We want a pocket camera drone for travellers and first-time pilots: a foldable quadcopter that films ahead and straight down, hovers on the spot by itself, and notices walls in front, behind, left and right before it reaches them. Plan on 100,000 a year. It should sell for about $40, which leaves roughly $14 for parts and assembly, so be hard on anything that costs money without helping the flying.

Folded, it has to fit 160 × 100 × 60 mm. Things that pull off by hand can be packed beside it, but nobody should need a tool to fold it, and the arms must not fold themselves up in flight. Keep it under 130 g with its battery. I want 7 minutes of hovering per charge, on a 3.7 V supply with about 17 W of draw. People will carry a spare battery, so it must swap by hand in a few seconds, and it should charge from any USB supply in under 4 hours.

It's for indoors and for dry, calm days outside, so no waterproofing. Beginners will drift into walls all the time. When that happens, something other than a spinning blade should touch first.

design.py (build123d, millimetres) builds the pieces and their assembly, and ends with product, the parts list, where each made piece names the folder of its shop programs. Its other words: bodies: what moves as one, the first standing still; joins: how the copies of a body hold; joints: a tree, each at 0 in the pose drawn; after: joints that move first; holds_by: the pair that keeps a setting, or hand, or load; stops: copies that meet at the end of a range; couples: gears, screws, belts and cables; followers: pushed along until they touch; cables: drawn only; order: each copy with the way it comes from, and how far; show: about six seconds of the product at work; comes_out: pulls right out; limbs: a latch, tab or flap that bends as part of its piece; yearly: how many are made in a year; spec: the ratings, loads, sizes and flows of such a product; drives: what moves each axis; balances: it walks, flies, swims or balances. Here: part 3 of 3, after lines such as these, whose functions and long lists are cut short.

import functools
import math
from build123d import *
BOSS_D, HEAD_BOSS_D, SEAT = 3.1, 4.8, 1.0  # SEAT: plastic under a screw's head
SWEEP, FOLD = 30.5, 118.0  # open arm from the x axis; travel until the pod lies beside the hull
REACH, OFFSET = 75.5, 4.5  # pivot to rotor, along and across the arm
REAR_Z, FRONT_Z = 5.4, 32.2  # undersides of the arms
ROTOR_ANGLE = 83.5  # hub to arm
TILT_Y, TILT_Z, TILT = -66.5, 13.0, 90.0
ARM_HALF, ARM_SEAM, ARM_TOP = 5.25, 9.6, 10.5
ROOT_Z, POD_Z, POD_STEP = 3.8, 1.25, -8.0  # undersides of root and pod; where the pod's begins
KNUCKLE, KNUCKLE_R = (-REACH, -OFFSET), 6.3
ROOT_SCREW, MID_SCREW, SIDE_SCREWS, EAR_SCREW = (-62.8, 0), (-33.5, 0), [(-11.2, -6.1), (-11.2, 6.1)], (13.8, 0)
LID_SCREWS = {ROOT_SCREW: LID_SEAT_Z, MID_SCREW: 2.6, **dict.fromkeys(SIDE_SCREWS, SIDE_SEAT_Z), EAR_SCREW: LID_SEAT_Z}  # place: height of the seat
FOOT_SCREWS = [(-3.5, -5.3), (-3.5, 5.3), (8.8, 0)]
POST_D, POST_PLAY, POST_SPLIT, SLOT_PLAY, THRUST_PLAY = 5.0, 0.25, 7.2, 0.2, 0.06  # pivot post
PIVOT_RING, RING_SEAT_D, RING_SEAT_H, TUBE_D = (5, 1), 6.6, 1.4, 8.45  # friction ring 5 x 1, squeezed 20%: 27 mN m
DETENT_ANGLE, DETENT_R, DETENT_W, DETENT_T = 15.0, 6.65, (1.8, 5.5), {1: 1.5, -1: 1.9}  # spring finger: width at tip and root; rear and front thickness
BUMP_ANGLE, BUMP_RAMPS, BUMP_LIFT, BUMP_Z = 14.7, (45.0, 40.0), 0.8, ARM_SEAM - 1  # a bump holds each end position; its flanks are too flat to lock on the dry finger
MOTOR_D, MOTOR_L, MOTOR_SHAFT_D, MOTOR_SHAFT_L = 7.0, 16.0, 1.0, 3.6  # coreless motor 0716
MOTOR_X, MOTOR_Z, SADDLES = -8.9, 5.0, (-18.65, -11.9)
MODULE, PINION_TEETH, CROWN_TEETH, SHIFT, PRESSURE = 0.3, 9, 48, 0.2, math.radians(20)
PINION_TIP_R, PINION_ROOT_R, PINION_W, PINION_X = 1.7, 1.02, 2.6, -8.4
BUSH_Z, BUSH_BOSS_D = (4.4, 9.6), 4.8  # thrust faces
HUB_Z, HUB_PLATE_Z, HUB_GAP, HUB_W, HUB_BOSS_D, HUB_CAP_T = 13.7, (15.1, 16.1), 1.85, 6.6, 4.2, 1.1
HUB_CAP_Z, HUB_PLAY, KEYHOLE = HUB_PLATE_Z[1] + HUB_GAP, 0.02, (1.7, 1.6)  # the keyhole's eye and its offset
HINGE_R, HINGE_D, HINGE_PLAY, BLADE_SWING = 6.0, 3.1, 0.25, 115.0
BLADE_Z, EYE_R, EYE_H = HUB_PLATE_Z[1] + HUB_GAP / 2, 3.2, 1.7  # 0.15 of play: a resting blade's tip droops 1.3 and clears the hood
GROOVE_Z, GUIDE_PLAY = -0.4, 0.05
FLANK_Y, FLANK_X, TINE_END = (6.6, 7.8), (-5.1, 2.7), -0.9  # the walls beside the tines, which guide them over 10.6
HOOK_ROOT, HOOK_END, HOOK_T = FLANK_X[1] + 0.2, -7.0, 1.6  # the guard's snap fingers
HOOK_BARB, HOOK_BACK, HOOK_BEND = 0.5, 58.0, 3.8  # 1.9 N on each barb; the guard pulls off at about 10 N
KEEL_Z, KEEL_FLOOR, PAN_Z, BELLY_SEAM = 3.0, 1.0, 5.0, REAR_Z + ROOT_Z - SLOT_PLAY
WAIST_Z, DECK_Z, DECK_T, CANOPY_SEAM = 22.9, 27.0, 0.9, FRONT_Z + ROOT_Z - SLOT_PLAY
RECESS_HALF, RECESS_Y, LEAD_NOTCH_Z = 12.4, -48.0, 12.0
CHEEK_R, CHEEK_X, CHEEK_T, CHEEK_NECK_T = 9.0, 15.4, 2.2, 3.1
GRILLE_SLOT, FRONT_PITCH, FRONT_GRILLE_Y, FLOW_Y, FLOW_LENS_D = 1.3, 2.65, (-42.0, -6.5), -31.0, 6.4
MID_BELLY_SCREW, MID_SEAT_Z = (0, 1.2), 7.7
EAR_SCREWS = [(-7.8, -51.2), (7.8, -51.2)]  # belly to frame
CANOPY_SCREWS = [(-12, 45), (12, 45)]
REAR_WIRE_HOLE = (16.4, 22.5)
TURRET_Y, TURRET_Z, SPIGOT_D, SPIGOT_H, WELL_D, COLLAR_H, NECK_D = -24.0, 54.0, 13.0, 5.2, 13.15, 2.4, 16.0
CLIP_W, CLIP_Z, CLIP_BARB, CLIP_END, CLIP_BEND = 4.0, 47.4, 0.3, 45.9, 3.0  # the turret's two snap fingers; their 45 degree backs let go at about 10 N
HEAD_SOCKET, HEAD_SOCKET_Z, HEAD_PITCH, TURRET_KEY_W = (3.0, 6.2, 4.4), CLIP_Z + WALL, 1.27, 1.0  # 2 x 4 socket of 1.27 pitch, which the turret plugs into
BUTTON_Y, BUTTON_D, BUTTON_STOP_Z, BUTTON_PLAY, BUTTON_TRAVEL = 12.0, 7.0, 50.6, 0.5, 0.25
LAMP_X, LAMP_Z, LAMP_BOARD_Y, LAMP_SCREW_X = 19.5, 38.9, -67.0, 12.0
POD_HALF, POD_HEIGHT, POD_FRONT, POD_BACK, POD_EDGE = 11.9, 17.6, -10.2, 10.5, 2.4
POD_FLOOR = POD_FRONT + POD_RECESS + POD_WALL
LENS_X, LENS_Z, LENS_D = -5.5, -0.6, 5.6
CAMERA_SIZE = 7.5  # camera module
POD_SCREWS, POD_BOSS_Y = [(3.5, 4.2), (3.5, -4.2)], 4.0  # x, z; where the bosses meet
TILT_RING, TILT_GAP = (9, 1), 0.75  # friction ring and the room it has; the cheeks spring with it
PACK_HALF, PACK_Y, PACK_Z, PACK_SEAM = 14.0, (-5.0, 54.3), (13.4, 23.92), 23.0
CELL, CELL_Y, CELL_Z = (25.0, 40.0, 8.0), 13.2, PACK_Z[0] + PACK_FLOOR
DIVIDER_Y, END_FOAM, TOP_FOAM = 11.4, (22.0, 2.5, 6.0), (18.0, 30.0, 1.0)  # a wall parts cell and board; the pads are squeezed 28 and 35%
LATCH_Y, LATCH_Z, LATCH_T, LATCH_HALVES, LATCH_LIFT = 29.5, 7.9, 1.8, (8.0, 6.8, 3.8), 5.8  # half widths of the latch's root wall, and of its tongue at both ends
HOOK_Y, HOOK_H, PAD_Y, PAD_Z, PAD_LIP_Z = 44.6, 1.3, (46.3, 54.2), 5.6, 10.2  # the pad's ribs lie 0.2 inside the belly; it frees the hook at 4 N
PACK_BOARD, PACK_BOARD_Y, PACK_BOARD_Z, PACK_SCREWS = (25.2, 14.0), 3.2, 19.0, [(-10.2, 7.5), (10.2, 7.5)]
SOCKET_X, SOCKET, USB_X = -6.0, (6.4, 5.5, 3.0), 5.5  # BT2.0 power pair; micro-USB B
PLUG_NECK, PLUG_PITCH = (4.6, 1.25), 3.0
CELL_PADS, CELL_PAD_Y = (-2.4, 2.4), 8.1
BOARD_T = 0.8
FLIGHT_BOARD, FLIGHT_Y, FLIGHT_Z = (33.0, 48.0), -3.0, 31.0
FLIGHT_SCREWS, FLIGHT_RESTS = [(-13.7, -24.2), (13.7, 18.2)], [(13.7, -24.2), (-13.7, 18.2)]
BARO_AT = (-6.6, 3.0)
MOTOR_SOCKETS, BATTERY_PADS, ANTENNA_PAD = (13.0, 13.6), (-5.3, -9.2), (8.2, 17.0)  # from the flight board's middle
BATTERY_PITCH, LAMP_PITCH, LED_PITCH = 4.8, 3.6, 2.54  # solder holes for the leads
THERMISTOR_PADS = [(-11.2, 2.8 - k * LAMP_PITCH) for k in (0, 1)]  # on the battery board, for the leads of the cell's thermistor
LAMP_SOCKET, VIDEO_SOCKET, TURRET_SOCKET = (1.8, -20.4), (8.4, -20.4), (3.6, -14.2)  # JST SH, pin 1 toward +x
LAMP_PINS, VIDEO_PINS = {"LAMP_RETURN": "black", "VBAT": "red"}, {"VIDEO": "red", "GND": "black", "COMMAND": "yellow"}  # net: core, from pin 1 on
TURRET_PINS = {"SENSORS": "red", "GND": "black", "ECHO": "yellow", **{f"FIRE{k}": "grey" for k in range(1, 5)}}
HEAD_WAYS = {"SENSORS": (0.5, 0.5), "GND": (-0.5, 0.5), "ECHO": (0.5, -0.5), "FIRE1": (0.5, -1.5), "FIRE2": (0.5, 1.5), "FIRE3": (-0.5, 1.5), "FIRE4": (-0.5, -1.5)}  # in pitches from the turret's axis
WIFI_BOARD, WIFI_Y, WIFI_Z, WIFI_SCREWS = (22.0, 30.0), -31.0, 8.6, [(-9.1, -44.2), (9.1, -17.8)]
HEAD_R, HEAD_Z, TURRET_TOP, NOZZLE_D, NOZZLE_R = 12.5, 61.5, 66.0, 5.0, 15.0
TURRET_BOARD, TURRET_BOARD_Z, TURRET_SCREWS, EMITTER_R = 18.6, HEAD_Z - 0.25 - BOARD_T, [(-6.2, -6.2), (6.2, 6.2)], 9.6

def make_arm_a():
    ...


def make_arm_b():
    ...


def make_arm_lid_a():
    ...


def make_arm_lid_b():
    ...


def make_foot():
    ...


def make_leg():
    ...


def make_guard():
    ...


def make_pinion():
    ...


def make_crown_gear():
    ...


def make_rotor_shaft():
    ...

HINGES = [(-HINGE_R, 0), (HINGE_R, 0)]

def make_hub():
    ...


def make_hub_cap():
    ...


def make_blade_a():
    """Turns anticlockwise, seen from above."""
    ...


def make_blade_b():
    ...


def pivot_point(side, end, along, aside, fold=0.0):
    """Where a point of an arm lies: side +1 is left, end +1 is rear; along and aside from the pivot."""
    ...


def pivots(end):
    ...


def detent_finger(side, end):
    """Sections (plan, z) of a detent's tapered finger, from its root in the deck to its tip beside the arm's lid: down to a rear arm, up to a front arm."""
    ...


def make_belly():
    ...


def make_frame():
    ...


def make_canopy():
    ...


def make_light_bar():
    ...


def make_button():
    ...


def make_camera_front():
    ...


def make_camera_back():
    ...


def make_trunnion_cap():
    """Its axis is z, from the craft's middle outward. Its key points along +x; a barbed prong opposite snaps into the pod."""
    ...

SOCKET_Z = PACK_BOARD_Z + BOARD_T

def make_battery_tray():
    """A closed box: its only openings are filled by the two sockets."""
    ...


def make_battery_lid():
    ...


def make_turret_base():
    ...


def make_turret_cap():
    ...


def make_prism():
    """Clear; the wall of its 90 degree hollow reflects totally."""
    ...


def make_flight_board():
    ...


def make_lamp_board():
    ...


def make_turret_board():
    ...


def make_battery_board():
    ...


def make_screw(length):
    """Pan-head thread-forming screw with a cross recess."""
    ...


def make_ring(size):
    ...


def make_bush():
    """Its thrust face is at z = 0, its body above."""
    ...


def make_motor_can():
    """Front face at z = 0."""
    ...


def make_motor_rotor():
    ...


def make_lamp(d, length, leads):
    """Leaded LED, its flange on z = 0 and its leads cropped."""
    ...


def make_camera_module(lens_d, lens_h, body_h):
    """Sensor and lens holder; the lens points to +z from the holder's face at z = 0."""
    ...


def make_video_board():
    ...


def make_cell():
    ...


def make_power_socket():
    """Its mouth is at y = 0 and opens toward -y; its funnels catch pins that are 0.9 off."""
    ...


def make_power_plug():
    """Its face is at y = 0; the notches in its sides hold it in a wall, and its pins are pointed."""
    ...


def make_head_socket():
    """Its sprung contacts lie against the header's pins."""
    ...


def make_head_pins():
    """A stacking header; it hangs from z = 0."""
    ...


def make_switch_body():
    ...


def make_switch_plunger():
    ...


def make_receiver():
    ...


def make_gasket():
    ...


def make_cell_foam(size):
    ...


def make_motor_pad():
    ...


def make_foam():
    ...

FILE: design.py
# ================================================================ placing
CORNERS = {"rear left": (1, 1), "front right": (-1, -1), "front left": (1, -1), "rear right": (-1, 1)}  # side, end; hand A first
UP = Rot(180, 0, 0)  # a screw that points up
FORWARD = Rot(-90, 0, 0)  # a screw that points to the nose
TO_NOSE = Rot(90, 0, 0)  # +z of a lamp, lens or board toward the nose


def hand(corner):
    """+1 for hand A, whose rotor turns anticlockwise; -1 for its mirror image B."""
    return math.prod(CORNERS[corner])


def arm_at(corner):
    side, end = CORNERS[corner]
    heading = end * SWEEP if side > 0 else 180 - end * SWEEP
    return Location((*pivot_point(side, end, REACH, OFFSET), REAR_Z if end > 0 else FRONT_Z), (0, 0, heading))


def hub_at(corner):
    return arm_at(corner) * Rot(0, 0, -ROTOR_ANGLE * hand(corner))


def blade_at(corner, k):
    return hub_at(corner) * Rot(0, 0, 180 * k) * Pos(HINGE_R, 0, BLADE_Z)


def motor_at(corner, x=MOTOR_X):
    return arm_at(corner) * Plane((x, 0, MOTOR_Z), x_dir=(0, 0, 1), z_dir=(1, 0, 0)).location


def on_arm(corner, x, y, z):
    """A point of hand A's drawing on this corner's arm."""
    return list((arm_at(corner) * Pos(x, y * hand(corner), z)).position)


def heading(corner, x=1.0, y=0.0):
    return [b - a for a, b in zip(on_arm(corner, 0, 0, 0), on_arm(corner, x, y, 0))]


HAND_A, HAND_B = [c for c in CORNERS if hand(c) > 0], [c for c in CORNERS if hand(c) < 0]
FRONTS, REARS = [c for c in CORNERS if CORNERS[c][1] < 0], [c for c in CORNERS if CORNERS[c][1] > 0]
POD_AT, TURRET_AT, BOARD_TOP = Pos(0, TILT_Y, TILT_Z), Pos(0, TURRET_Y, 0), FLIGHT_Z + BOARD_T
SOCKET_FACE_Y = PACK_Y[0] + 0.75

if __name__ == "__main__":
    screw, long_screw, bush, guard = make_screw(4), make_screw(5), make_bush(), make_guard()
    arm_a, arm_b, lid_a, lid_b, foot, leg = make_arm_a(), make_arm_b(), make_arm_lid_a(), make_arm_lid_b(), make_foot(), make_leg()
    can, armature, pinion, crown_gear, shaft = make_motor_can(), make_motor_rotor(), make_pinion(), make_crown_gear(), make_rotor_shaft()
    hub, hub_cap, blade_a, blade_b, trunnion = make_hub(), make_hub_cap(), make_blade_a(), make_blade_b(), make_trunnion_cap()
    pivot_ring, tilt_ring, headlamp, emitter = make_ring(PIVOT_RING), make_ring(TILT_RING), make_lamp(5, 8.6, 1.6), make_lamp(3, 5.2, 3)
    assembly = Compound(children=[
        Location() * make_frame(),  # Frame-1
        Location() * make_belly(),  # Belly-1
        Location() * make_canopy(),  # Canopy-1
        *[Pos(*pivots(end)[side > 0], (REAR_Z if end > 0 else FRONT_Z) + POST_SPLIT - SEAT) * UP * long_screw for side, end in CORNERS.values()],  # Pivot screw
        *[Pos(x, y, CANOPY_SEAM + SEAT) * screw for x, y in CANOPY_SCREWS],  # Canopy screw
        *[Pos(x, y, DECK_Z - SEAT) * UP * screw for x, y in EAR_SCREWS],  # Belly screw
        Pos(*MID_BELLY_SCREW, MID_SEAT_Z) * UP * screw,  # Belly screw-3
        Location() * make_light_bar(),  # Light bar-1
        Pos(0, LAMP_BOARD_Y + BOARD_T, LAMP_Z) * TO_NOSE * make_lamp_board(),  # Lamp board-1
        *[Pos(s * LAMP_X, LAMP_BOARD_Y, LAMP_Z) * TO_NOSE * headlamp for s in (-1, 1)],  # Headlamp
        *[Pos(s * LAMP_SCREW_X, LAMP_BOARD_Y + BOARD_T, LAMP_Z) * FORWARD * screw for s in (-1, 1)],  # Lamp screw
        Pos(0, FLIGHT_Y, FLIGHT_Z) * make_flight_board(),  # Flight board-1
        *[Pos(x, y, BOARD_TOP) * screw for x, y in FLIGHT_SCREWS],  # Flight board screw
        Pos(*BARO_AT, BOARD_TOP) * make_foam(),  # Barometer foam-1
        Pos(0, BUTTON_Y, BOARD_TOP) * make_switch_body(),  # Power switch-1
        Pos(0, BUTTON_Y, BOARD_TOP) * make_switch_plunger(),  # Switch plunger-1
        Pos(0, BUTTON_Y, 0) * make_button(),  # Power button-1
        Pos(0, WIFI_Y, WIFI_Z) * make_video_board(),  # Video board-1
        *[Pos(x, y, WIFI_Z + BOARD_T) * screw for x, y in WIFI_SCREWS],  # Video board screw
        Pos(0, FLOW_Y, KEEL_Z + KEEL_FLOOR) * UP * make_camera_module(FLOW_LENS_D - 0.2, 1.1, 3),  # Downward camera-1
        Pos(SOCKET_X, SOCKET_FACE_Y - 0.05, SOCKET_Z) * make_power_plug(),  # Battery plug-1
        POD_AT * make_camera_front(),  # Camera front-1
        POD_AT * make_camera_back(),  # Camera back-1
        POD_AT * Pos(LENS_X, POD_FLOOR, LENS_Z) * TO_NOSE * make_camera_module(LENS_D - 0.2, 0.8, 4.5),  # Camera module-1
        *[POD_AT * Pos(x, POD_BOSS_Y + SEAT, z) * FORWARD * screw for x, z in POD_SCREWS],  # Camera screw
        *[POD_AT * Plane((0, 0, 0), (0, 1, 0), (s, 0, 0)).location * trunnion for s in (-1, 1)],  # Trunnion cap
        *[POD_AT * Pos(s * (CHEEK_X + TILT_GAP / 2), 0, 0) * Rot(0, 90, 0) * tilt_ring for s in (-1, 1)],  # Tilt ring
        TURRET_AT * make_turret_base(),  # Turret base-1
        TURRET_AT * make_turret_cap(),  # Turret cap-1
        TURRET_AT * Pos(0, 0, TURRET_BOARD_Z) * make_turret_board(),  # Turret board-1
        TURRET_AT * Pos(0, 0, TURRET_BOARD_Z + BOARD_T) * make_receiver(),  # Infrared receiver-1
        TURRET_AT * Pos(0, 0, TURRET_BOARD_Z + BOARD_T) * make_gasket(),  # Baffle gasket-1
        TURRET_AT * make_prism(),  # Turret prism-1
        TURRET_AT * Pos(0, 0, TURRET_BOARD_Z) * make_head_pins(),  # Turret header-1
        TURRET_AT * Pos(0, 0, HEAD_SOCKET_Z) * make_head_socket(),  # Turret socket-1
        *[TURRET_AT * Rot(0, 0, 90 * k) * Pos(0, -EMITTER_R, HEAD_Z) * TO_NOSE * emitter for k in range(4)],  # Infrared emitter
        *[TURRET_AT * Pos(x, y, TURRET_BOARD_Z + BOARD_T + SEAT) * long_screw for x, y in TURRET_SCREWS],  # Turret screw
        Location() * make_battery_tray(),  # Battery tray-1
        Location() * make_battery_lid(),  # Battery lid-1
        Pos(0, CELL_Y, CELL_Z) * make_cell(),  # Cell-1
        Pos(0, DIVIDER_Y, CELL_Z) * make_cell_foam(END_FOAM),  # Cell end foam-1
        Pos(0, CELL_Y + (CELL[1] - TOP_FOAM[1]) / 2, PACK_SEAM - TOP_FOAM[2]) * make_cell_foam(TOP_FOAM),  # Cell top foam-1
        Pos(0, PACK_BOARD_Y, PACK_BOARD_Z) * make_battery_board(),  # Battery board-1
        Pos(SOCKET_X, SOCKET_FACE_Y, SOCKET_Z) * make_power_socket(),  # Battery socket-1
        *[Pos(x, y, SOCKET_Z) * screw for x, y in PACK_SCREWS],  # Battery screw
        *[arm_at(c) * arm_a for c in HAND_A],  # Arm A
        *[arm_at(c) * arm_b for c in HAND_B],  # Arm B
        *[arm_at(c) * lid_a for c in HAND_A],  # Arm lid A
        *[arm_at(c) * lid_b for c in HAND_B],  # Arm lid B
        *[arm_at(c) * Pos(*at, seat) * UP * screw for c in CORNERS for at, seat in LID_SCREWS.items()],  # Lid screw
        *[Pos(*on_arm(c, *KNUCKLE, ARM_SEAM - RING_SEAT_H / 2)) * pivot_ring for c in CORNERS],  # Pivot ring
        *[arm_at(c) * leg for c in FRONTS],  # Leg
        *[arm_at(c) * foot for c in REARS],  # Foot
        *[arm_at(c) * Pos(x, y, POD_Z - SEAT) * UP * screw for c in CORNERS for x, y in FOOT_SCREWS],  # Foot screw
        *[arm_at(c) * guard for c in CORNERS],  # Guard
        *[motor_at(c) * can for c in CORNERS],  # Motor
        *[motor_at(c) * armature for c in CORNERS],  # Motor rotor
        *[arm_at(c) * Pos(sum(SADDLES) / 2, 0, ARM_SEAM) * make_motor_pad() for c in CORNERS],  # Motor pad
        *[motor_at(c, PINION_X) * pinion for c in CORNERS],  # Pinion
        *[arm_at(c) * crown_gear for c in CORNERS],  # Crown gear
        *[hub_at(c) * shaft for c in CORNERS],  # Rotor shaft
        *[arm_at(c) * place * bush for c in CORNERS for place in (Pos(0, 0, BUSH_Z[0]) * UP, Pos(0, 0, BUSH_Z[1]))],  # Bush
        *[hub_at(c) * hub for c in CORNERS],  # Hub
        *[hub_at(c) * hub_cap for c in CORNERS],  # Hub cap
        *[hub_at(c) * Pos(x, y, HUB_CAP_Z + HUB_CAP_T) * screw for c in CORNERS for x, y in HINGES],  # Hub screw
        *[blade_at(c, k) * blade_a for c in HAND_A for k in (0, 1)],  # Blade A
        *[blade_at(c, k) * blade_b for c in HAND_B for k in (0, 1)],  # Blade B
    ])


# ================================================================ product
X, Y, Z = [1, 0, 0], [0, 1, 0], [0, 0, 1]
NEG_X, NEG_Y, NEG_Z = [-1, 0, 0], [0, -1, 0], [0, 0, -1]
BLACK, RATIO = "#26262a plastic", CROWN_TEETH / PINION_TEETH
MOTOR_RATED, MOTOR_PEAK, MOTOR_RPM, MESH_EFFICIENCY = 0.0006, 0.0009, 45000, 0.9  # N m


def copies(name, *numbers):
    return [f"{name}-{n}" for n in numbers]


def put(names, way=None, travel=20):
    return {"put": [names] if isinstance(names, str) else names, **({"from": way, "travel": travel} if way else {})}


def group(name, *steps):
    return {"group": name, "steps": list(steps)}


def limb_parts(corner):
    """The copies that make up one corner."""
    n, letter, pair = list(CORNERS).index(corner) + 1, "A" if hand(corner) > 0 else "B", list(CORNERS).index(corner) % 2 + 1
    numbered = lambda name, each, k=n: copies(name, *range(each * (k - 1) + 1, each * k + 1))
    return {"arm": f"Arm {letter}-{pair}", "lid": f"Arm lid {letter}-{pair}", "blades": numbered(f"Blade {letter}", 2, pair),
            "foot": f"Leg-{FRONTS.index(corner) + 1}" if corner in FRONTS else f"Foot-{REARS.index(corner) + 1}",
            "lid screws": numbered("Lid screw", len(LID_SCREWS)), "foot screws": numbered("Foot screw", len(FOOT_SCREWS)),
            "hub screws": numbered("Hub screw", 2), "bushes": numbered("Bush", 2),
            **{name: f"{name}-{n}" for name in ("Pivot ring", "Pivot screw", "Guard", "Motor", "Motor rotor", "Motor pad", "Pinion", "Crown gear", "Rotor shaft", "Hub", "Hub cap")}}


def stowed(corner):
    """Rotor and blades laid back along the arm, ready for folding."""
    turn = hand(corner)
    return {f"rotor {corner}": turn * STOW[0], f"blade 1 {corner}": turn * STOW[1], f"blade 2 {corner}": turn * STOW[2]}


def unhooked(corner, bend=HOOK_BEND):
    return {f"guard hook {n} {corner}": bend for n in (1, 2)}


GUARD_OFF = 65
STOW = (-17, -90, 95)
bodies, joints, stops, limbs, followers, couples, drives, joins, arm_steps = {"hull": []}, [], [], [], [], [], [], [], []

for corner, (side, end) in CORNERS.items():
    p, axis_at, outward = limb_parts(corner), on_arm(corner, 0, 0, BLADE_Z), heading(corner)
    arm, rotor, motor, shell = f"arm {corner}", f"rotor {corner}", f"motor {corner}", "Frame-1" if end > 0 else "Canopy-1"
    bodies |= {arm: [p["arm"], p["lid"], p["foot"], p["Motor"], p["Motor pad"], p["Pivot ring"], *p["bushes"], *p["lid screws"], *p["foot screws"]],
               rotor: [p["Rotor shaft"], p["Crown gear"], p["Hub"], p["Hub cap"], *p["hub screws"]], motor: [p["Motor rotor"], p["Pinion"]],
               f"guard {corner}": [p["Guard"]], **{f"blade {k + 1} {corner}": [name] for k, name in enumerate(p["blades"])}}
    behind = corner.replace("front", "rear")
    first = {f"guard {c}": GUARD_OFF for c in (behind, behind.replace("rear", "front"))} | stowed(behind) | (stowed(corner) | {f"fold {behind}": FOLD} if end < 0 else {})
    joints += [
        {"name": f"fold {corner}", "type": "hinge", "on": "hull", "moves": arm, "at": on_arm(corner, *KNUCKLE, POST_SPLIT), "axis": [0, 0, -hand(corner)],
         "range": [0, FOLD], "holds_by": [p["Pivot ring"], shell], "after": first, "lifted": True},  # the detent adds its hold at both ends
        {"name": rotor, "type": "hinge", "on": arm, "moves": rotor, "at": axis_at, "axis": Z},
        {"name": motor, "type": "hinge", "on": arm, "moves": motor, "at": on_arm(corner, MOTOR_X, 0, MOTOR_Z), "axis": outward},
        {"name": f"guard {corner}", "type": "slide", "on": arm, "moves": f"guard {corner}", "at": on_arm(corner, 0, 0, 0), "axis": outward, "range": [0, GUARD_OFF],
         "comes_out": True, "after": unhooked(corner), "holds_by": [f"guard hook 1 {corner}", p["foot"]]},
        *[{"name": f"blade {k + 1} {corner}", "type": "hinge", "on": rotor, "moves": f"blade {k + 1} {corner}", "at": list(blade_at(corner, k).position), "axis": Z,
           "range": [-BLADE_SWING, BLADE_SWING], "holds_by": "load"} for k in (0, 1)]]
    stops += [{"joint": f"fold {corner}", "at": at, "between": [p["lid"], shell]} for at in (0, FOLD)]
    stops += [{"joint": f"blade {k + 1} {corner}", "at": at, "between": [name, p["Hub"]]} for k, name in enumerate(p["blades"]) for at in (-BLADE_SWING, BLADE_SWING)]
    hook_y = (FLANK_Y[1] - HOOK_BARB - 0.2, FLANK_Y[1] + HOOK_T + 0.3)
    limbs += [{"name": f"guard hook {n} {corner}", "of": p["Guard"], "box": [[HOOK_END - 0.2, min(s * y for y in hook_y), GROOVE_Z - 0.1], [HOOK_ROOT - 0.1, max(s * y for y in hook_y), POD_Z + 0.1]],
               "at": on_arm(corner, HOOK_ROOT, s * hand(corner) * (FLANK_Y[1] + HOOK_T / 2), (GROOVE_Z + POD_Z) / 2), "axis": [0, 0, -s], "range": [0, HOOK_BEND]} for n, s in ((1, -1), (2, 1))]
    (plan, root), _, (_, tip) = detent_finger(side, end)
    reach = [(min(c[k] for c in plan) - 0.2, max(c[k] for c in plan) + 0.2) for k in (0, 1)] + [sorted((root - 0.2 * end, tip - 0.1 * end))]
    along = Vector(side, 0).rotate(Axis.Z, side * end * (SWEEP - DETENT_ANGLE))
    limbs.append({"name": f"detent {corner}", "of": "Frame-1", "box": [list(c) for c in zip(*reach)], "axis": list(along.cross(Vector(0, 0, -end))),
                  "at": [*pivot_point(side, end, -DETENT_R - DETENT_T[end] / 2, 0, DETENT_ANGLE), root - 0.1 * end], "range": [0, math.degrees(1.1 * BUMP_LIFT / (abs(tip - root) - ARM_TOP + BUMP_Z))]})
    followers.append({"joint": f"detent {corner}", "between": [f"detent {corner}", p["lid"]], "toward": -1})
    couples.append({"follows": motor, "drive": rotor, "ratio": RATIO, "between": [p["Pinion"], p["Crown gear"]]})
    drives.append({"joint": rotor, "by": [p["Motor"], p["Motor rotor"]], "rated": round(MOTOR_RATED * RATIO * MESH_EFFICIENCY, 4),
                   "peak": round(MOTOR_PEAK * RATIO * MESH_EFFICIENCY, 4), "speed": round(6 * MOTOR_RPM / RATIO), "brake": False})
    joins += [[p["Pinion"], p["Motor rotor"], "press"], [p["Crown gear"], p["Rotor shaft"], "press"],
              [p["bushes"][0], p["arm"], "press"], [p["bushes"][1], p["lid"], "press"], [p["Motor pad"], p["lid"], "glue"]]
    arm_steps += [
        group(motor, put([p["Motor"], p["Motor rotor"]]), put(p["Pinion"], outward, 8)),
        group(f"gear {corner}", put(p["Rotor shaft"]), put(p["Crown gear"], Z, 15)),
        group(f"lid {corner}", put(p["lid"]), put(p["bushes"][1], NEG_Z, 8), put(p["Motor pad"], NEG_Z, 8)),
        group(arm, put(p["arm"]), put(p["bushes"][0], Z, 12), put(f"@{motor}", Z, 12), put(f"@gear {corner}", Z, 12), put(p["Pivot ring"], Z, 5),
              put(f"@lid {corner}", Z, 15), put(p["lid screws"], NEG_Z, 12), put(p["Hub"], Z, 8), put(p["blades"], Z, 8),
              {"put": [p["Hub cap"]], "path": [list((hub_at(corner) * Pos(-KEYHOLE[1], 0, 0)).position - hub_at(corner).position), [0, 0, 8]]},
              put(p["hub screws"], Z, 8),  # the shaft's lower end is still open to an anvil
              put(p["foot"], NEG_Z, 6), put(p["foot screws"], NEG_Z, 40))]


def lead(d, colour, *points):
    """A cable through points (body, place); at each it runs from the point before toward the next."""
    places = [Vector(*p[1]) for p in points]
    ways = [(places[min(k + 1, len(places) - 1)] - places[k]).normalized() + (places[k] - places[max(k - 1, 0)]).normalized() if 0 < k < len(places) - 1
            else places[k + 1] - places[k] if k == 0 else places[k] - places[k - 1] for k in range(len(places))]
    return {"d": d, "finish": f"{colour} plastic", "through": [[p[0], [round(v, 2) for v in at], [round(v, 3) for v in way.normalized()]] for p, at, way in zip(points, places, ways)]}


def in_hull(*places):
    return [("hull", at) for at in places]


def motor_lead(corner, plus):
    """From the brush cap past the bosses and the pivot tube, out of the knuckle and to its pad in the motor's socket. The loop over the socket gives the 10 that folding takes up."""
    (side, end), way, tail = CORNERS[corner], 1 if plus else -1, MOTOR_X - MOTOR_L
    z = 0.45 * way
    in_arm = [(f"arm {corner}", on_arm(corner, x, y, h + z)) for x, y, h in (
        (tail, 1.6, MOTOR_Z), (tail - 3, 2.2, MOTOR_Z), (MID_SCREW[0], 3.3, 6), (-45, 2.2, 6.8), (ROOT_SCREW[0], 3.2, 7.4), (-REACH + 2, 2.4, 7.1), (-REACH - 3.2, -0.6, 7.1), (-REACH - 5, -4.5, 7.1))]
    x, y = MOTOR_SOCKETS[0] * side + 0.6 * way * end, FLIGHT_Y + end * MOTOR_SOCKETS[1]  # pin 1 is VBAT; the rear sockets are turned round
    if end > 0:
        hx, hy, gap = side * REAR_WIRE_HOLE[0], REAR_WIRE_HOLE[1], -way
        route = [(side * 17, 27.2, 13 + z), (side * 16.7, 24.8 + 0.5 * gap, 16.5 + z), (hx, hy + 0.6 * gap + 1.5, 22), (hx + side * 0.3, hy + 0.6 * gap + 1, DECK_Z + 1),
                 (hx + side * 0.3, hy + 0.6 * gap + 0.5, 35), (side * 15.2, y + 6, 41.5 + z), (x, y + 2, 42 + z)]
    else:
        route = [(side * 17, -27.2, 39.6 + z), (side * 14, -24.6, 42 + z), (side * 12.8, -21.6, 45 + z), (x, y - 1.6, 44 + z)]
    colour = (("black", "white"), ("blue", "red"))[hand(corner) < 0][plus]
    return lead(0.7, colour, *in_arm, *in_hull(*route, (x, y, 39), (x, y, BOARD_TOP)))


def from_board(at, dx=0.0, rise=7.0):
    return [(at[0] + dx, at[1] + FLIGHT_Y, BOARD_TOP + h) for h in (0, rise)]


def cores(pins):
    """Net, colour and place along x of each core in one of the flight board's 1 mm sockets."""
    return [(net, colour, (len(pins) - 1) / 2 - k) for k, (net, colour) in enumerate(pins.items())]


def battery_lead(colour, way):
    """37 long: the plug is set into its slot from below after the flight board is screwed down."""
    x, pad, back, z = SOCKET_X + way * PLUG_PITCH / 2, BATTERY_PADS[0] + way * BATTERY_PITCH / 2, SOCKET_FACE_Y - 5.05, SOCKET_Z + SOCKET[2] / 2
    return lead(1.3, colour, *in_hull((x, back, z), (x, back - 3.5, z - 1), (x, -16, 16.5), (x, -20, 15), (x, -23.5, 18.5), (x, -20.5, 23), (pad, -15, 24.5),
                                      *[(pad, BATTERY_PADS[1] + FLIGHT_Y, h) for h in (DECK_Z + 1, FLIGHT_Z)]))


def turret_lead(net, colour, dx):
    """65 long: it is plugged into the flight board while the canopy is held aside, and folds up under it."""
    x, (px, py) = TURRET_SOCKET[0] + dx, [HEAD_PITCH * k for k in HEAD_WAYS[net]]
    return lead(0.6, colour, *in_hull(*from_board(TURRET_SOCKET, dx, 5.5), (x, -13, 40), (x, 2, 40), (x, 5.2, 43), (x, 2, 46), (x, -11, 44.5), (1.5 + 0.7 * dx, -20, 42.5),
                                      (px, TURRET_Y + py, 45), (px, TURRET_Y + py, HEAD_SOCKET_Z)))


def thermistor_lead(k, x, y):
    """From under the cell's wrap over the wall, between the board's screw and the power socket, to its hole."""
    start = -7.9 + 0.6 * k
    return lead(0.5, "white", *[("battery", (px, py, SOCKET_Z + z)) for px, py, z in (
        (start, CELL_Y, 1.7), (start, DIVIDER_Y - 1.2, 2.1), (start, 6.5 - 1.5 * k, 2.4), (x + 1.2, 4.2 - 2.6 * k, 2.4), (x, y, 1), (x, y, 0))])


# Supply rails
#   VBAT 3.7 V, from the cell through its 10 A fuse, its protection and the BT2.0 pair: 4.3 A in hover, 7 A peak (22 AWG pair). It returns through a 5 milliohm shunt.
#   VBUS 5 V, from the pack's USB socket: 250 mA for its charger, which reads the cell's own thermistor through two leads.
#   3V0, from the flight board's regulator: 60 mA for processor, inertial sensor, barometer, radio and turret.
#   SENSORS, 3V0 through the high-side switch Q7: 0.5 mA for the turret's receiver and the shunt's bias.
#   Switched off, SENSORS and the video supply, which feeds the battery's divider, are dead; the sleeping chips and the pack's protection draw 15 uA.
# Loads
#   Four motors, 1.0 A each in hover and 1.6 A peak: low-side MOSFETs Q1 to Q4 (20 A), Pico-EZmate sockets J2 to J5 (2.5 A), two leads in each arm; white or red is plus.
#   A blocked rotor draws 3.5 to 5 A more than its throttle asks: the processor reads that on the shunt and cuts all four gates within 0.1 s.
#   Headlamps, 30 mA: Q5, socket J6, lamp lead.  Video board, 300 mA: Q6 and one serial line, socket J7, video lead; it feeds both cameras through their leads.
#   Turret: four emitter outputs, the receiver's input and SENSORS, socket J8, turret lead, socket in the canopy, header.  Power key: SW1 on the processor's wake input.
#   There are no brakes, encoders or stop button: the processor cuts the gates, and their pull-downs keep them off.
CAMERA_CORES = [("red", -0.9), ("black", -0.3), ("green", 0.3), ("white", 0.9)]  # supply, return and data of a flex lead
VIDEO_X, VIDEO_TOP = VIDEO_SOCKET[0], WIFI_Z + BOARD_T + 3
cables = [
    *[motor_lead(corner, plus) for corner in CORNERS for plus in (False, True)],
    battery_lead("red", -1), battery_lead("black", 1),
    *[lead(0.7, colour, *in_hull(*from_board(LAMP_SOCKET, dx, 5), (2 + dx, -28, 39.5), (1 + 2 * dx, -45, 40), *[(dx * LAMP_PITCH, y, LAMP_Z) for y in (-61, LAMP_BOARD_Y + BOARD_T)]))
      for _, colour, dx in cores(LAMP_PINS)],
    *[lead(0.7, colour, *in_hull(*from_board(VIDEO_SOCKET, dx, 5),  # 72 long: it comes up through the frame with the belly, and is plugged in from above
                                 *[(VIDEO_X + dx, y, z) for y, z in ((-27.5, 40), (-39, 39), (-43, 32), (-40, 25.5), (-30, 24.5), (-25.5, 21.5), (-28.5, 18.5), (WIFI_Y - 3, 16), (WIFI_Y - 3, VIDEO_TOP))]))
      for _, colour, dx in cores(VIDEO_PINS)],
    *[turret_lead(*core) for core in cores(TURRET_PINS)],
    *[lead(0.5, colour, *in_hull((dx, WIFI_Y - 12, WIFI_Z + BOARD_T + 1.2), (dx, WIFI_Y - 11.6, 14), (dx, WIFI_Y - 6, 17.5), (dx, WIFI_Y - 6, 22), (dx, WIFI_Y - 11, 24),
                                 (dx, RECESS_Y + 0.5, 22), (dx - 2, -51.5, 21)),  # the loop gives the 13 that tilting takes up
           *[("camera", (dx - 4, TILT_Y + y, TILT_Z + z)) for y, z in ((POD_BACK + 1.5, 4), (POD_BACK - 1, 3.5), (2, 3), (POD_FLOOR + 4.5, 1))]) for colour, dx in CAMERA_CORES],
    *[lead(0.5, colour, *in_hull(*[(dx, y, z) for y, z in (  # 42 long: round the video board's edge to a socket on its top
        (FLOW_Y + CAMERA_SIZE / 2, 6.3), (-16, 6.3), (-12.5, 9.5), (-12, 17), (-15, 20.5), (WIFI_Y + 12.5, 17), (WIFI_Y + 12.5, VIDEO_TOP))])) for colour, dx in CAMERA_CORES],
    lead(0.6, "white", *in_hull(*from_board(ANTENNA_PAD, 0, 3), (ANTENNA_PAD[0] - 1, 18, 39), (5, 40, 40))),  # 2.4 GHz quarter-wave aerial, free at its end
    lead(0.9, "black", *in_hull((-5, WIFI_Y + 3, WIFI_Z + BOARD_T + 1.8), (-5, WIFI_Y + 2, 14), (-9, WIFI_Y - 3, 18), (-15, WIFI_Y - 13, 20))),  # Wi-Fi aerial
    *[lead(1.2, colour, *[("battery", (x, y, SOCKET_Z + z)) for y, z in ((CELL_Y, 1.7), (DIVIDER_Y - 1.2, 2.1), (CELL_PAD_Y + 0.3, 1.3), (CELL_PAD_Y, 0))])
      for colour, x in zip(("red", "black"), CELL_PADS)],
    *[thermistor_lead(k, *pad) for k, pad in enumerate(THERMISTOR_PADS)]]


def moulded(folder, material="ABS", finish=BLACK):
    return {"folder": folder, "material": material, "finish": finish}


def bought(name, finish, grams, **more):
    return {"bought": name, "finish": finish, "grams": grams, **more}


MOTOR_NAME, SWITCH_NAME = "coreless brushed motor 0716, 3.7 V 1.6 A, 45000 rpm loaded, knurled shaft", "tact switch 6 x 6 x 5, 12 V 50 mA"
SPIN = {f"rotor {c}": 1080 * hand(c) for c in CORNERS}
product = {
    "name": "Folding obstacle-avoiding camera quadcopter",
    "yearly": 100000,
    "pieces": {
        **{name: moulded(name.lower().replace(" ", "_")) for name in (
            "Frame", "Belly", "Canopy", "Power button", "Camera front", "Camera back", "Trunnion cap", "Turret base", "Turret cap",
            "Battery tray", "Battery lid", "Arm A", "Arm B", "Arm lid A", "Arm lid B", "Leg", "Foot", "Hub", "Hub cap")},
        "Light bar": moulded("light_bar", "PC", "clear"),
        "Turret prism": moulded("turret_prism", "PC", "clear"),
        "Guard": moulded("guard", "PP", "#18181a plastic"),
        "Blade A": moulded("blade_a", "PP"),
        "Blade B": moulded("blade_b", "PP"),
        "Pinion": moulded("pinion", "PA6", "white plastic"),
        "Crown gear": moulded("crown_gear", "acetal (POM)", "white plastic"),
        "Rotor shaft": {"folder": "rotor_shaft", "material": "stainless steel 304", "finish": "stainless steel"},
        **{name: {"folder": name.lower().replace(" ", "_"), "material": "FR4", "finish": "green plastic"} for name in ("Flight board", "Battery board")},
        "Turret board": {"folder": "turret_board", "material": "FR4", "finish": "black plastic"},
        "Lamp board": {"folder": "lamp_board", "material": "FR4", "finish": "white plastic"},
        **{f"{name} screw": {"bought": "TAPPING 1.4x4", "finish": "blackened steel"} for name in (
            "Canopy", "Belly", "Lamp", "Flight board", "Video board", "Camera", "Battery", "Lid", "Foot", "Hub")},
        **{f"{name} screw": {"bought": "TAPPING 1.4x5", "finish": "blackened steel"} for name in ("Pivot", "Turret")},
        "Motor": bought(MOTOR_NAME, "steel", 2.7),
        "Motor rotor": bought(MOTOR_NAME, "steel", 0.1),
        "Motor pad": bought("self-adhesive EPDM foam pad 5 x 5 x 1.6", "black foam", 0.01, material="foam"),
        "Bush": bought("flanged sintered bronze bush 1.5 x 3 x 2.5, oiled", "bronze", 0.1, material="sintered bronze"),
        "Pivot ring": {"bought": "ORING 5x1", "material": "rubber NBR"},
        "Tilt ring": {"bought": "ORING 9x1", "material": "rubber NBR"},
        "Headlamp": bought("white LED 5 mm, 3 V 20 mA", "clear", 0.25),
        "Infrared emitter": bought("infrared LED 3 mm, 1.2 V 20 mA 0.024 W", "clear", 0.1),
        "Infrared receiver": bought("infrared receiver IRM-H638T, 38 kHz, 3 V, top-looking, 5 x 4 x 4", "black plastic", 0.1),
        "Baffle gasket": bought("self-adhesive black closed-cell foam washer 8.5 x 11.5 x 1", "black foam", 0.01, material="foam"),
        "Turret header": bought("stacking pin header 2 x 4, 1.27 pitch, surface mount, 1 A", "black plastic", 0.2),
        "Turret socket": bought("socket 2 x 4, 1.27 pitch, 1 A, with seven-core lead and JST SH plug", "black plastic", 0.15),
        "Camera module": bought("CMOS camera module 1080p, 3.3 V 0.3 W, with four-core lead", "black plastic", 0.5),
        "Downward camera": bought("optical-flow camera module VGA, 3.3 V 0.1 W, with four-core lead", "black plastic", 0.3),
        "Video board": bought("Wi-Fi video transmitter module 3.7 V 1.1 W", "green plastic", 2.05),
        "Power switch": bought(SWITCH_NAME, "black plastic", 0.2),
        "Switch plunger": bought(SWITCH_NAME, "black plastic", 0.05),
        "Barometer foam": bought("self-adhesive open-cell foam pad 6 x 6 x 4", "black foam", 0.01, material="foam"),
        "Cell": bought("lithium polymer pouch cell 802540, 3.7 V 650 mAh 25C, with 10k NTC thermistor", "aluminium", 15.5),
        "Cell end foam": bought("self-adhesive EVA foam pad 22 x 6 x 2.5", "black foam", 0.02, material="foam"),
        "Cell top foam": bought("self-adhesive EVA foam pad 30 x 18 x 1", "black foam", 0.03, material="foam"),
        "Battery socket": bought("BT2.0 power socket 9 A", "white plastic", 0.25),
        "Battery plug": bought("BT2.0 power plug 9 A", "white plastic", 0.25)},
    "bodies": bodies | {
        "camera": ["Camera front-1", "Camera back-1", "Camera module-1", *copies("Camera screw", 1, 2), *copies("Trunnion cap", 1, 2), *copies("Tilt ring", 1, 2)],
        "battery": ["Battery tray-1", "Battery lid-1", "Cell-1", "Cell end foam-1", "Cell top foam-1", "Battery board-1", "Battery socket-1", *copies("Battery screw", 1, 2)],
        "turret": ["Turret base-1", "Turret cap-1", "Turret prism-1", "Turret board-1", "Turret header-1", "Infrared receiver-1", "Baffle gasket-1",
                   *copies("Infrared emitter", 1, 2, 3, 4), *copies("Turret screw", 1, 2)],
        "plunger": ["Switch plunger-1"],
        "button": ["Power button-1"]},
    "joins": joins + [
        *[[cap, "Camera back-1", "snap"] for cap in copies("Trunnion cap", 1, 2)],
        ["Camera module-1", "Camera front-1", "glue"], ["Downward camera-1", "Belly-1", "glue"], ["Barometer foam-1", "Flight board-1", "glue"],
        ["Power switch-1", "Flight board-1", "solder"], ["Turret socket-1", "Canopy-1", "glue"], ["Infrared receiver-1", "Turret board-1", "solder"],
        ["Turret header-1", "Turret board-1", "solder"], ["Baffle gasket-1", "Turret board-1", "glue"], ["Turret prism-1", "Turret cap-1", "glue"],
        *[[led, "Turret board-1", "solder"] for led in copies("Infrared emitter", 1, 2, 3, 4)], *[[led, "Lamp board-1", "solder"] for led in copies("Headlamp", 1, 2)],
        ["Battery lid-1", "Battery tray-1", "weld"], ["Cell-1", "Battery tray-1", "glue"], ["Cell end foam-1", "Battery tray-1", "glue"], ["Cell top foam-1", "Battery lid-1", "glue"],
        ["Battery socket-1", "Battery board-1", "solder"]],
    "joints": joints + [
        {"name": "camera tilt", "type": "hinge", "on": "hull", "moves": "camera", "at": [0, TILT_Y, TILT_Z], "axis": X, "range": [0, TILT], "holds_by": ["Tilt ring-1", "Belly-1"]},
        {"name": "battery", "type": "slide", "on": "hull", "moves": "battery", "at": [0, PACK_Y[1], PACK_SEAM], "axis": Y, "range": [0, 75], "comes_out": True,
         "after": {"latch": LATCH_LIFT}, "holds_by": ["latch", "Belly-1"]},
        {"name": "turret", "type": "slide", "on": "hull", "moves": "turret", "at": [0, TURRET_Y, TURRET_Z], "axis": Z, "range": [0, TURRET_Z - CLIP_END], "comes_out": True,
         "after": {f"turret hook {n}": CLIP_BEND for n in (1, 2)}, "holds_by": ["turret hook 1", "Canopy-1"]},
        {"name": "power key", "type": "slide", "on": "hull", "moves": "plunger", "at": [0, BUTTON_Y, BOARD_TOP + 3], "axis": NEG_Z, "range": [0, BUTTON_TRAVEL],
         "holds_by": ["Switch plunger-1", "Power switch-1"]},
        {"name": "button play", "type": "slide", "on": "plunger", "moves": "button", "at": [0, BUTTON_Y, BUTTON_STOP_Z], "axis": Z, "range": [0, BUTTON_PLAY]}],
    "limbs": limbs + [
        {"name": "latch", "of": "Battery tray-1", "box": [[-9.2, LATCH_Y + 0.9, PAD_Z - 1], [9.2, PAD_Y[1] + 0.3, PAD_LIP_Z + 0.3]],
         "at": [0, LATCH_Y, LATCH_Z + LATCH_T / 2], "axis": X, "range": [0, LATCH_LIFT]},
        *[{"name": f"turret hook {n}", "of": "Turret base-1", "box": [[min(4.5 * s, 7.5 * s), -CLIP_W / 2 - 0.5, CLIP_END - 0.1], [max(4.5 * s, 7.5 * s), CLIP_W / 2 + 0.5, TURRET_Z - 0.1]],
           "at": [s * (SPIGOT_D - 1) / 2, TURRET_Y, TURRET_Z], "axis": [0, s, 0], "range": [0, CLIP_BEND]} for n, s in ((1, -1), (2, 1))]],
    "stops": stops + [{"joint": "camera tilt", "at": at, "between": ["Trunnion cap-1", "Belly-1"]} for at in (0, TILT)] + [
        {"joint": "battery", "at": 0, "between": ["Battery tray-1", "Frame-1"]}, {"joint": "turret", "at": 0, "between": ["Turret base-1", "Canopy-1"]},
        {"joint": "power key", "at": BUTTON_TRAVEL, "between": ["Switch plunger-1", "Power switch-1"]},
        {"joint": "button play", "at": 0, "between": ["Power button-1", "Switch plunger-1"]}, {"joint": "button play", "at": BUTTON_PLAY, "between": ["Power button-1", "Canopy-1"]}],
    "followers": followers,
    "couples": couples,
    "drives": drives,
    "balances": True,
    "cables": cables,
    "order": [
        *arm_steps,
        group("flight board", put("Flight board-1"), put(["Power switch-1", "Switch plunger-1"], Z), put("Barometer foam-1", Z)),
        group("lamps", put("Lamp board-1"), put(copies("Headlamp", 1, 2), NEG_Y)),
        group("light bar", put("Light bar-1"), put("@lamps", Y), put(copies("Lamp screw", 1, 2), Y)),
        group("canopy", put("Canopy-1"), put("Power button-1", NEG_Z, 25), put("Turret socket-1", Z)),
        group("pod", put("Camera front-1"), put("Camera module-1", Y), put("Camera back-1", Y), put(copies("Camera screw", 1, 2), Y)),
        *[group(f"trunnion {n}", put(f"Trunnion cap-{n}"), put(f"Tilt ring-{n}", way, 10)) for n, way in ((1, X), (2, NEG_X))],
        group("belly", put("Belly-1"), put("Downward camera-1", Z, 30), put("Video board-1", Z, 30), put(copies("Video board screw", 1, 2), Z, 30),
              put("@pod", NEG_Y, 30), put("@trunnion 1", NEG_X), put("@trunnion 2", X)),
        group("sensor board", put("Turret board-1"), put("Turret header-1", NEG_Z), put("Infrared receiver-1", Z), put(copies("Infrared emitter", 1, 2, 3, 4), Z), put("Baffle gasket-1", Z)),
        group("turret", put("Turret base-1"), put("@sensor board", Z), put("Turret cap-1", Z), put(copies("Turret screw", 1, 2), Z), put("Turret prism-1", Z)),
        group("battery board", put("Battery board-1"), put("Battery socket-1", Z)),
        group("battery lid", put("Battery lid-1"), put("Cell top foam-1", NEG_Z)),
        group("battery", put("Battery tray-1"), put("Cell end foam-1", Z), put("Cell-1", Z), put("@battery board", Z), put(copies("Battery screw", 1, 2), Z), put("@battery lid", Z)),
        # The canopy goes on after the arms and the light bar, so that every lead is plugged into the flight board in the open.
        put("Frame-1"), put("@flight board", Z), put(copies("Flight board screw", 1, 2), Z), put("Battery plug-1", NEG_Z, 15), put([f"@arm {c}" for c in REARS], NEG_Z, 30),
        put("@belly", NEG_Z, 35), put([limb_parts(c)["Pivot screw"] for c in REARS] + copies("Belly screw", 1, 2, 3), NEG_Z, 35),
        put([f"@arm {c}" for c in FRONTS], Z, 50), put("@light bar", Z),
        put("@canopy", Z, 30), put([limb_parts(c)["Pivot screw"] for c in FRONTS], NEG_Z, 45), put(copies("Canopy screw", 1, 2), Z),
        put("@turret", Z), put("@battery", Y, 75), *[put(limb_parts(c)["Guard"], heading(c), 25) for c in CORNERS]],
    "show": [
        {"light": True, "seconds": 0.3},
        {"move": SPIN, "seconds": 1.5, "steady": True},
        {"move": {name: 2 * turn for name, turn in SPIN.items()} | {"camera tilt": TILT}, "seconds": 1.5, "steady": True},
        {"move": {name: value + 2 * SPIN.get(name, 0) for c in CORNERS for name, value in stowed(c).items()} | {"camera tilt": 0}
         | {name: bend for c in CORNERS for name, bend in unhooked(c).items()}, "seconds": 0.6},
        {"move": {f"guard {c}": GUARD_OFF for c in CORNERS}, "seconds": 0.5},
        {"move": {f"fold {c}": FOLD for c in REARS}, "seconds": 1},
        {"move": {f"fold {c}": FOLD for c in FRONTS}, "seconds": 1}],
    "spec": {"grams": 103, "volts": 3.7, "watts": 17, "run_hours": 0.12}}
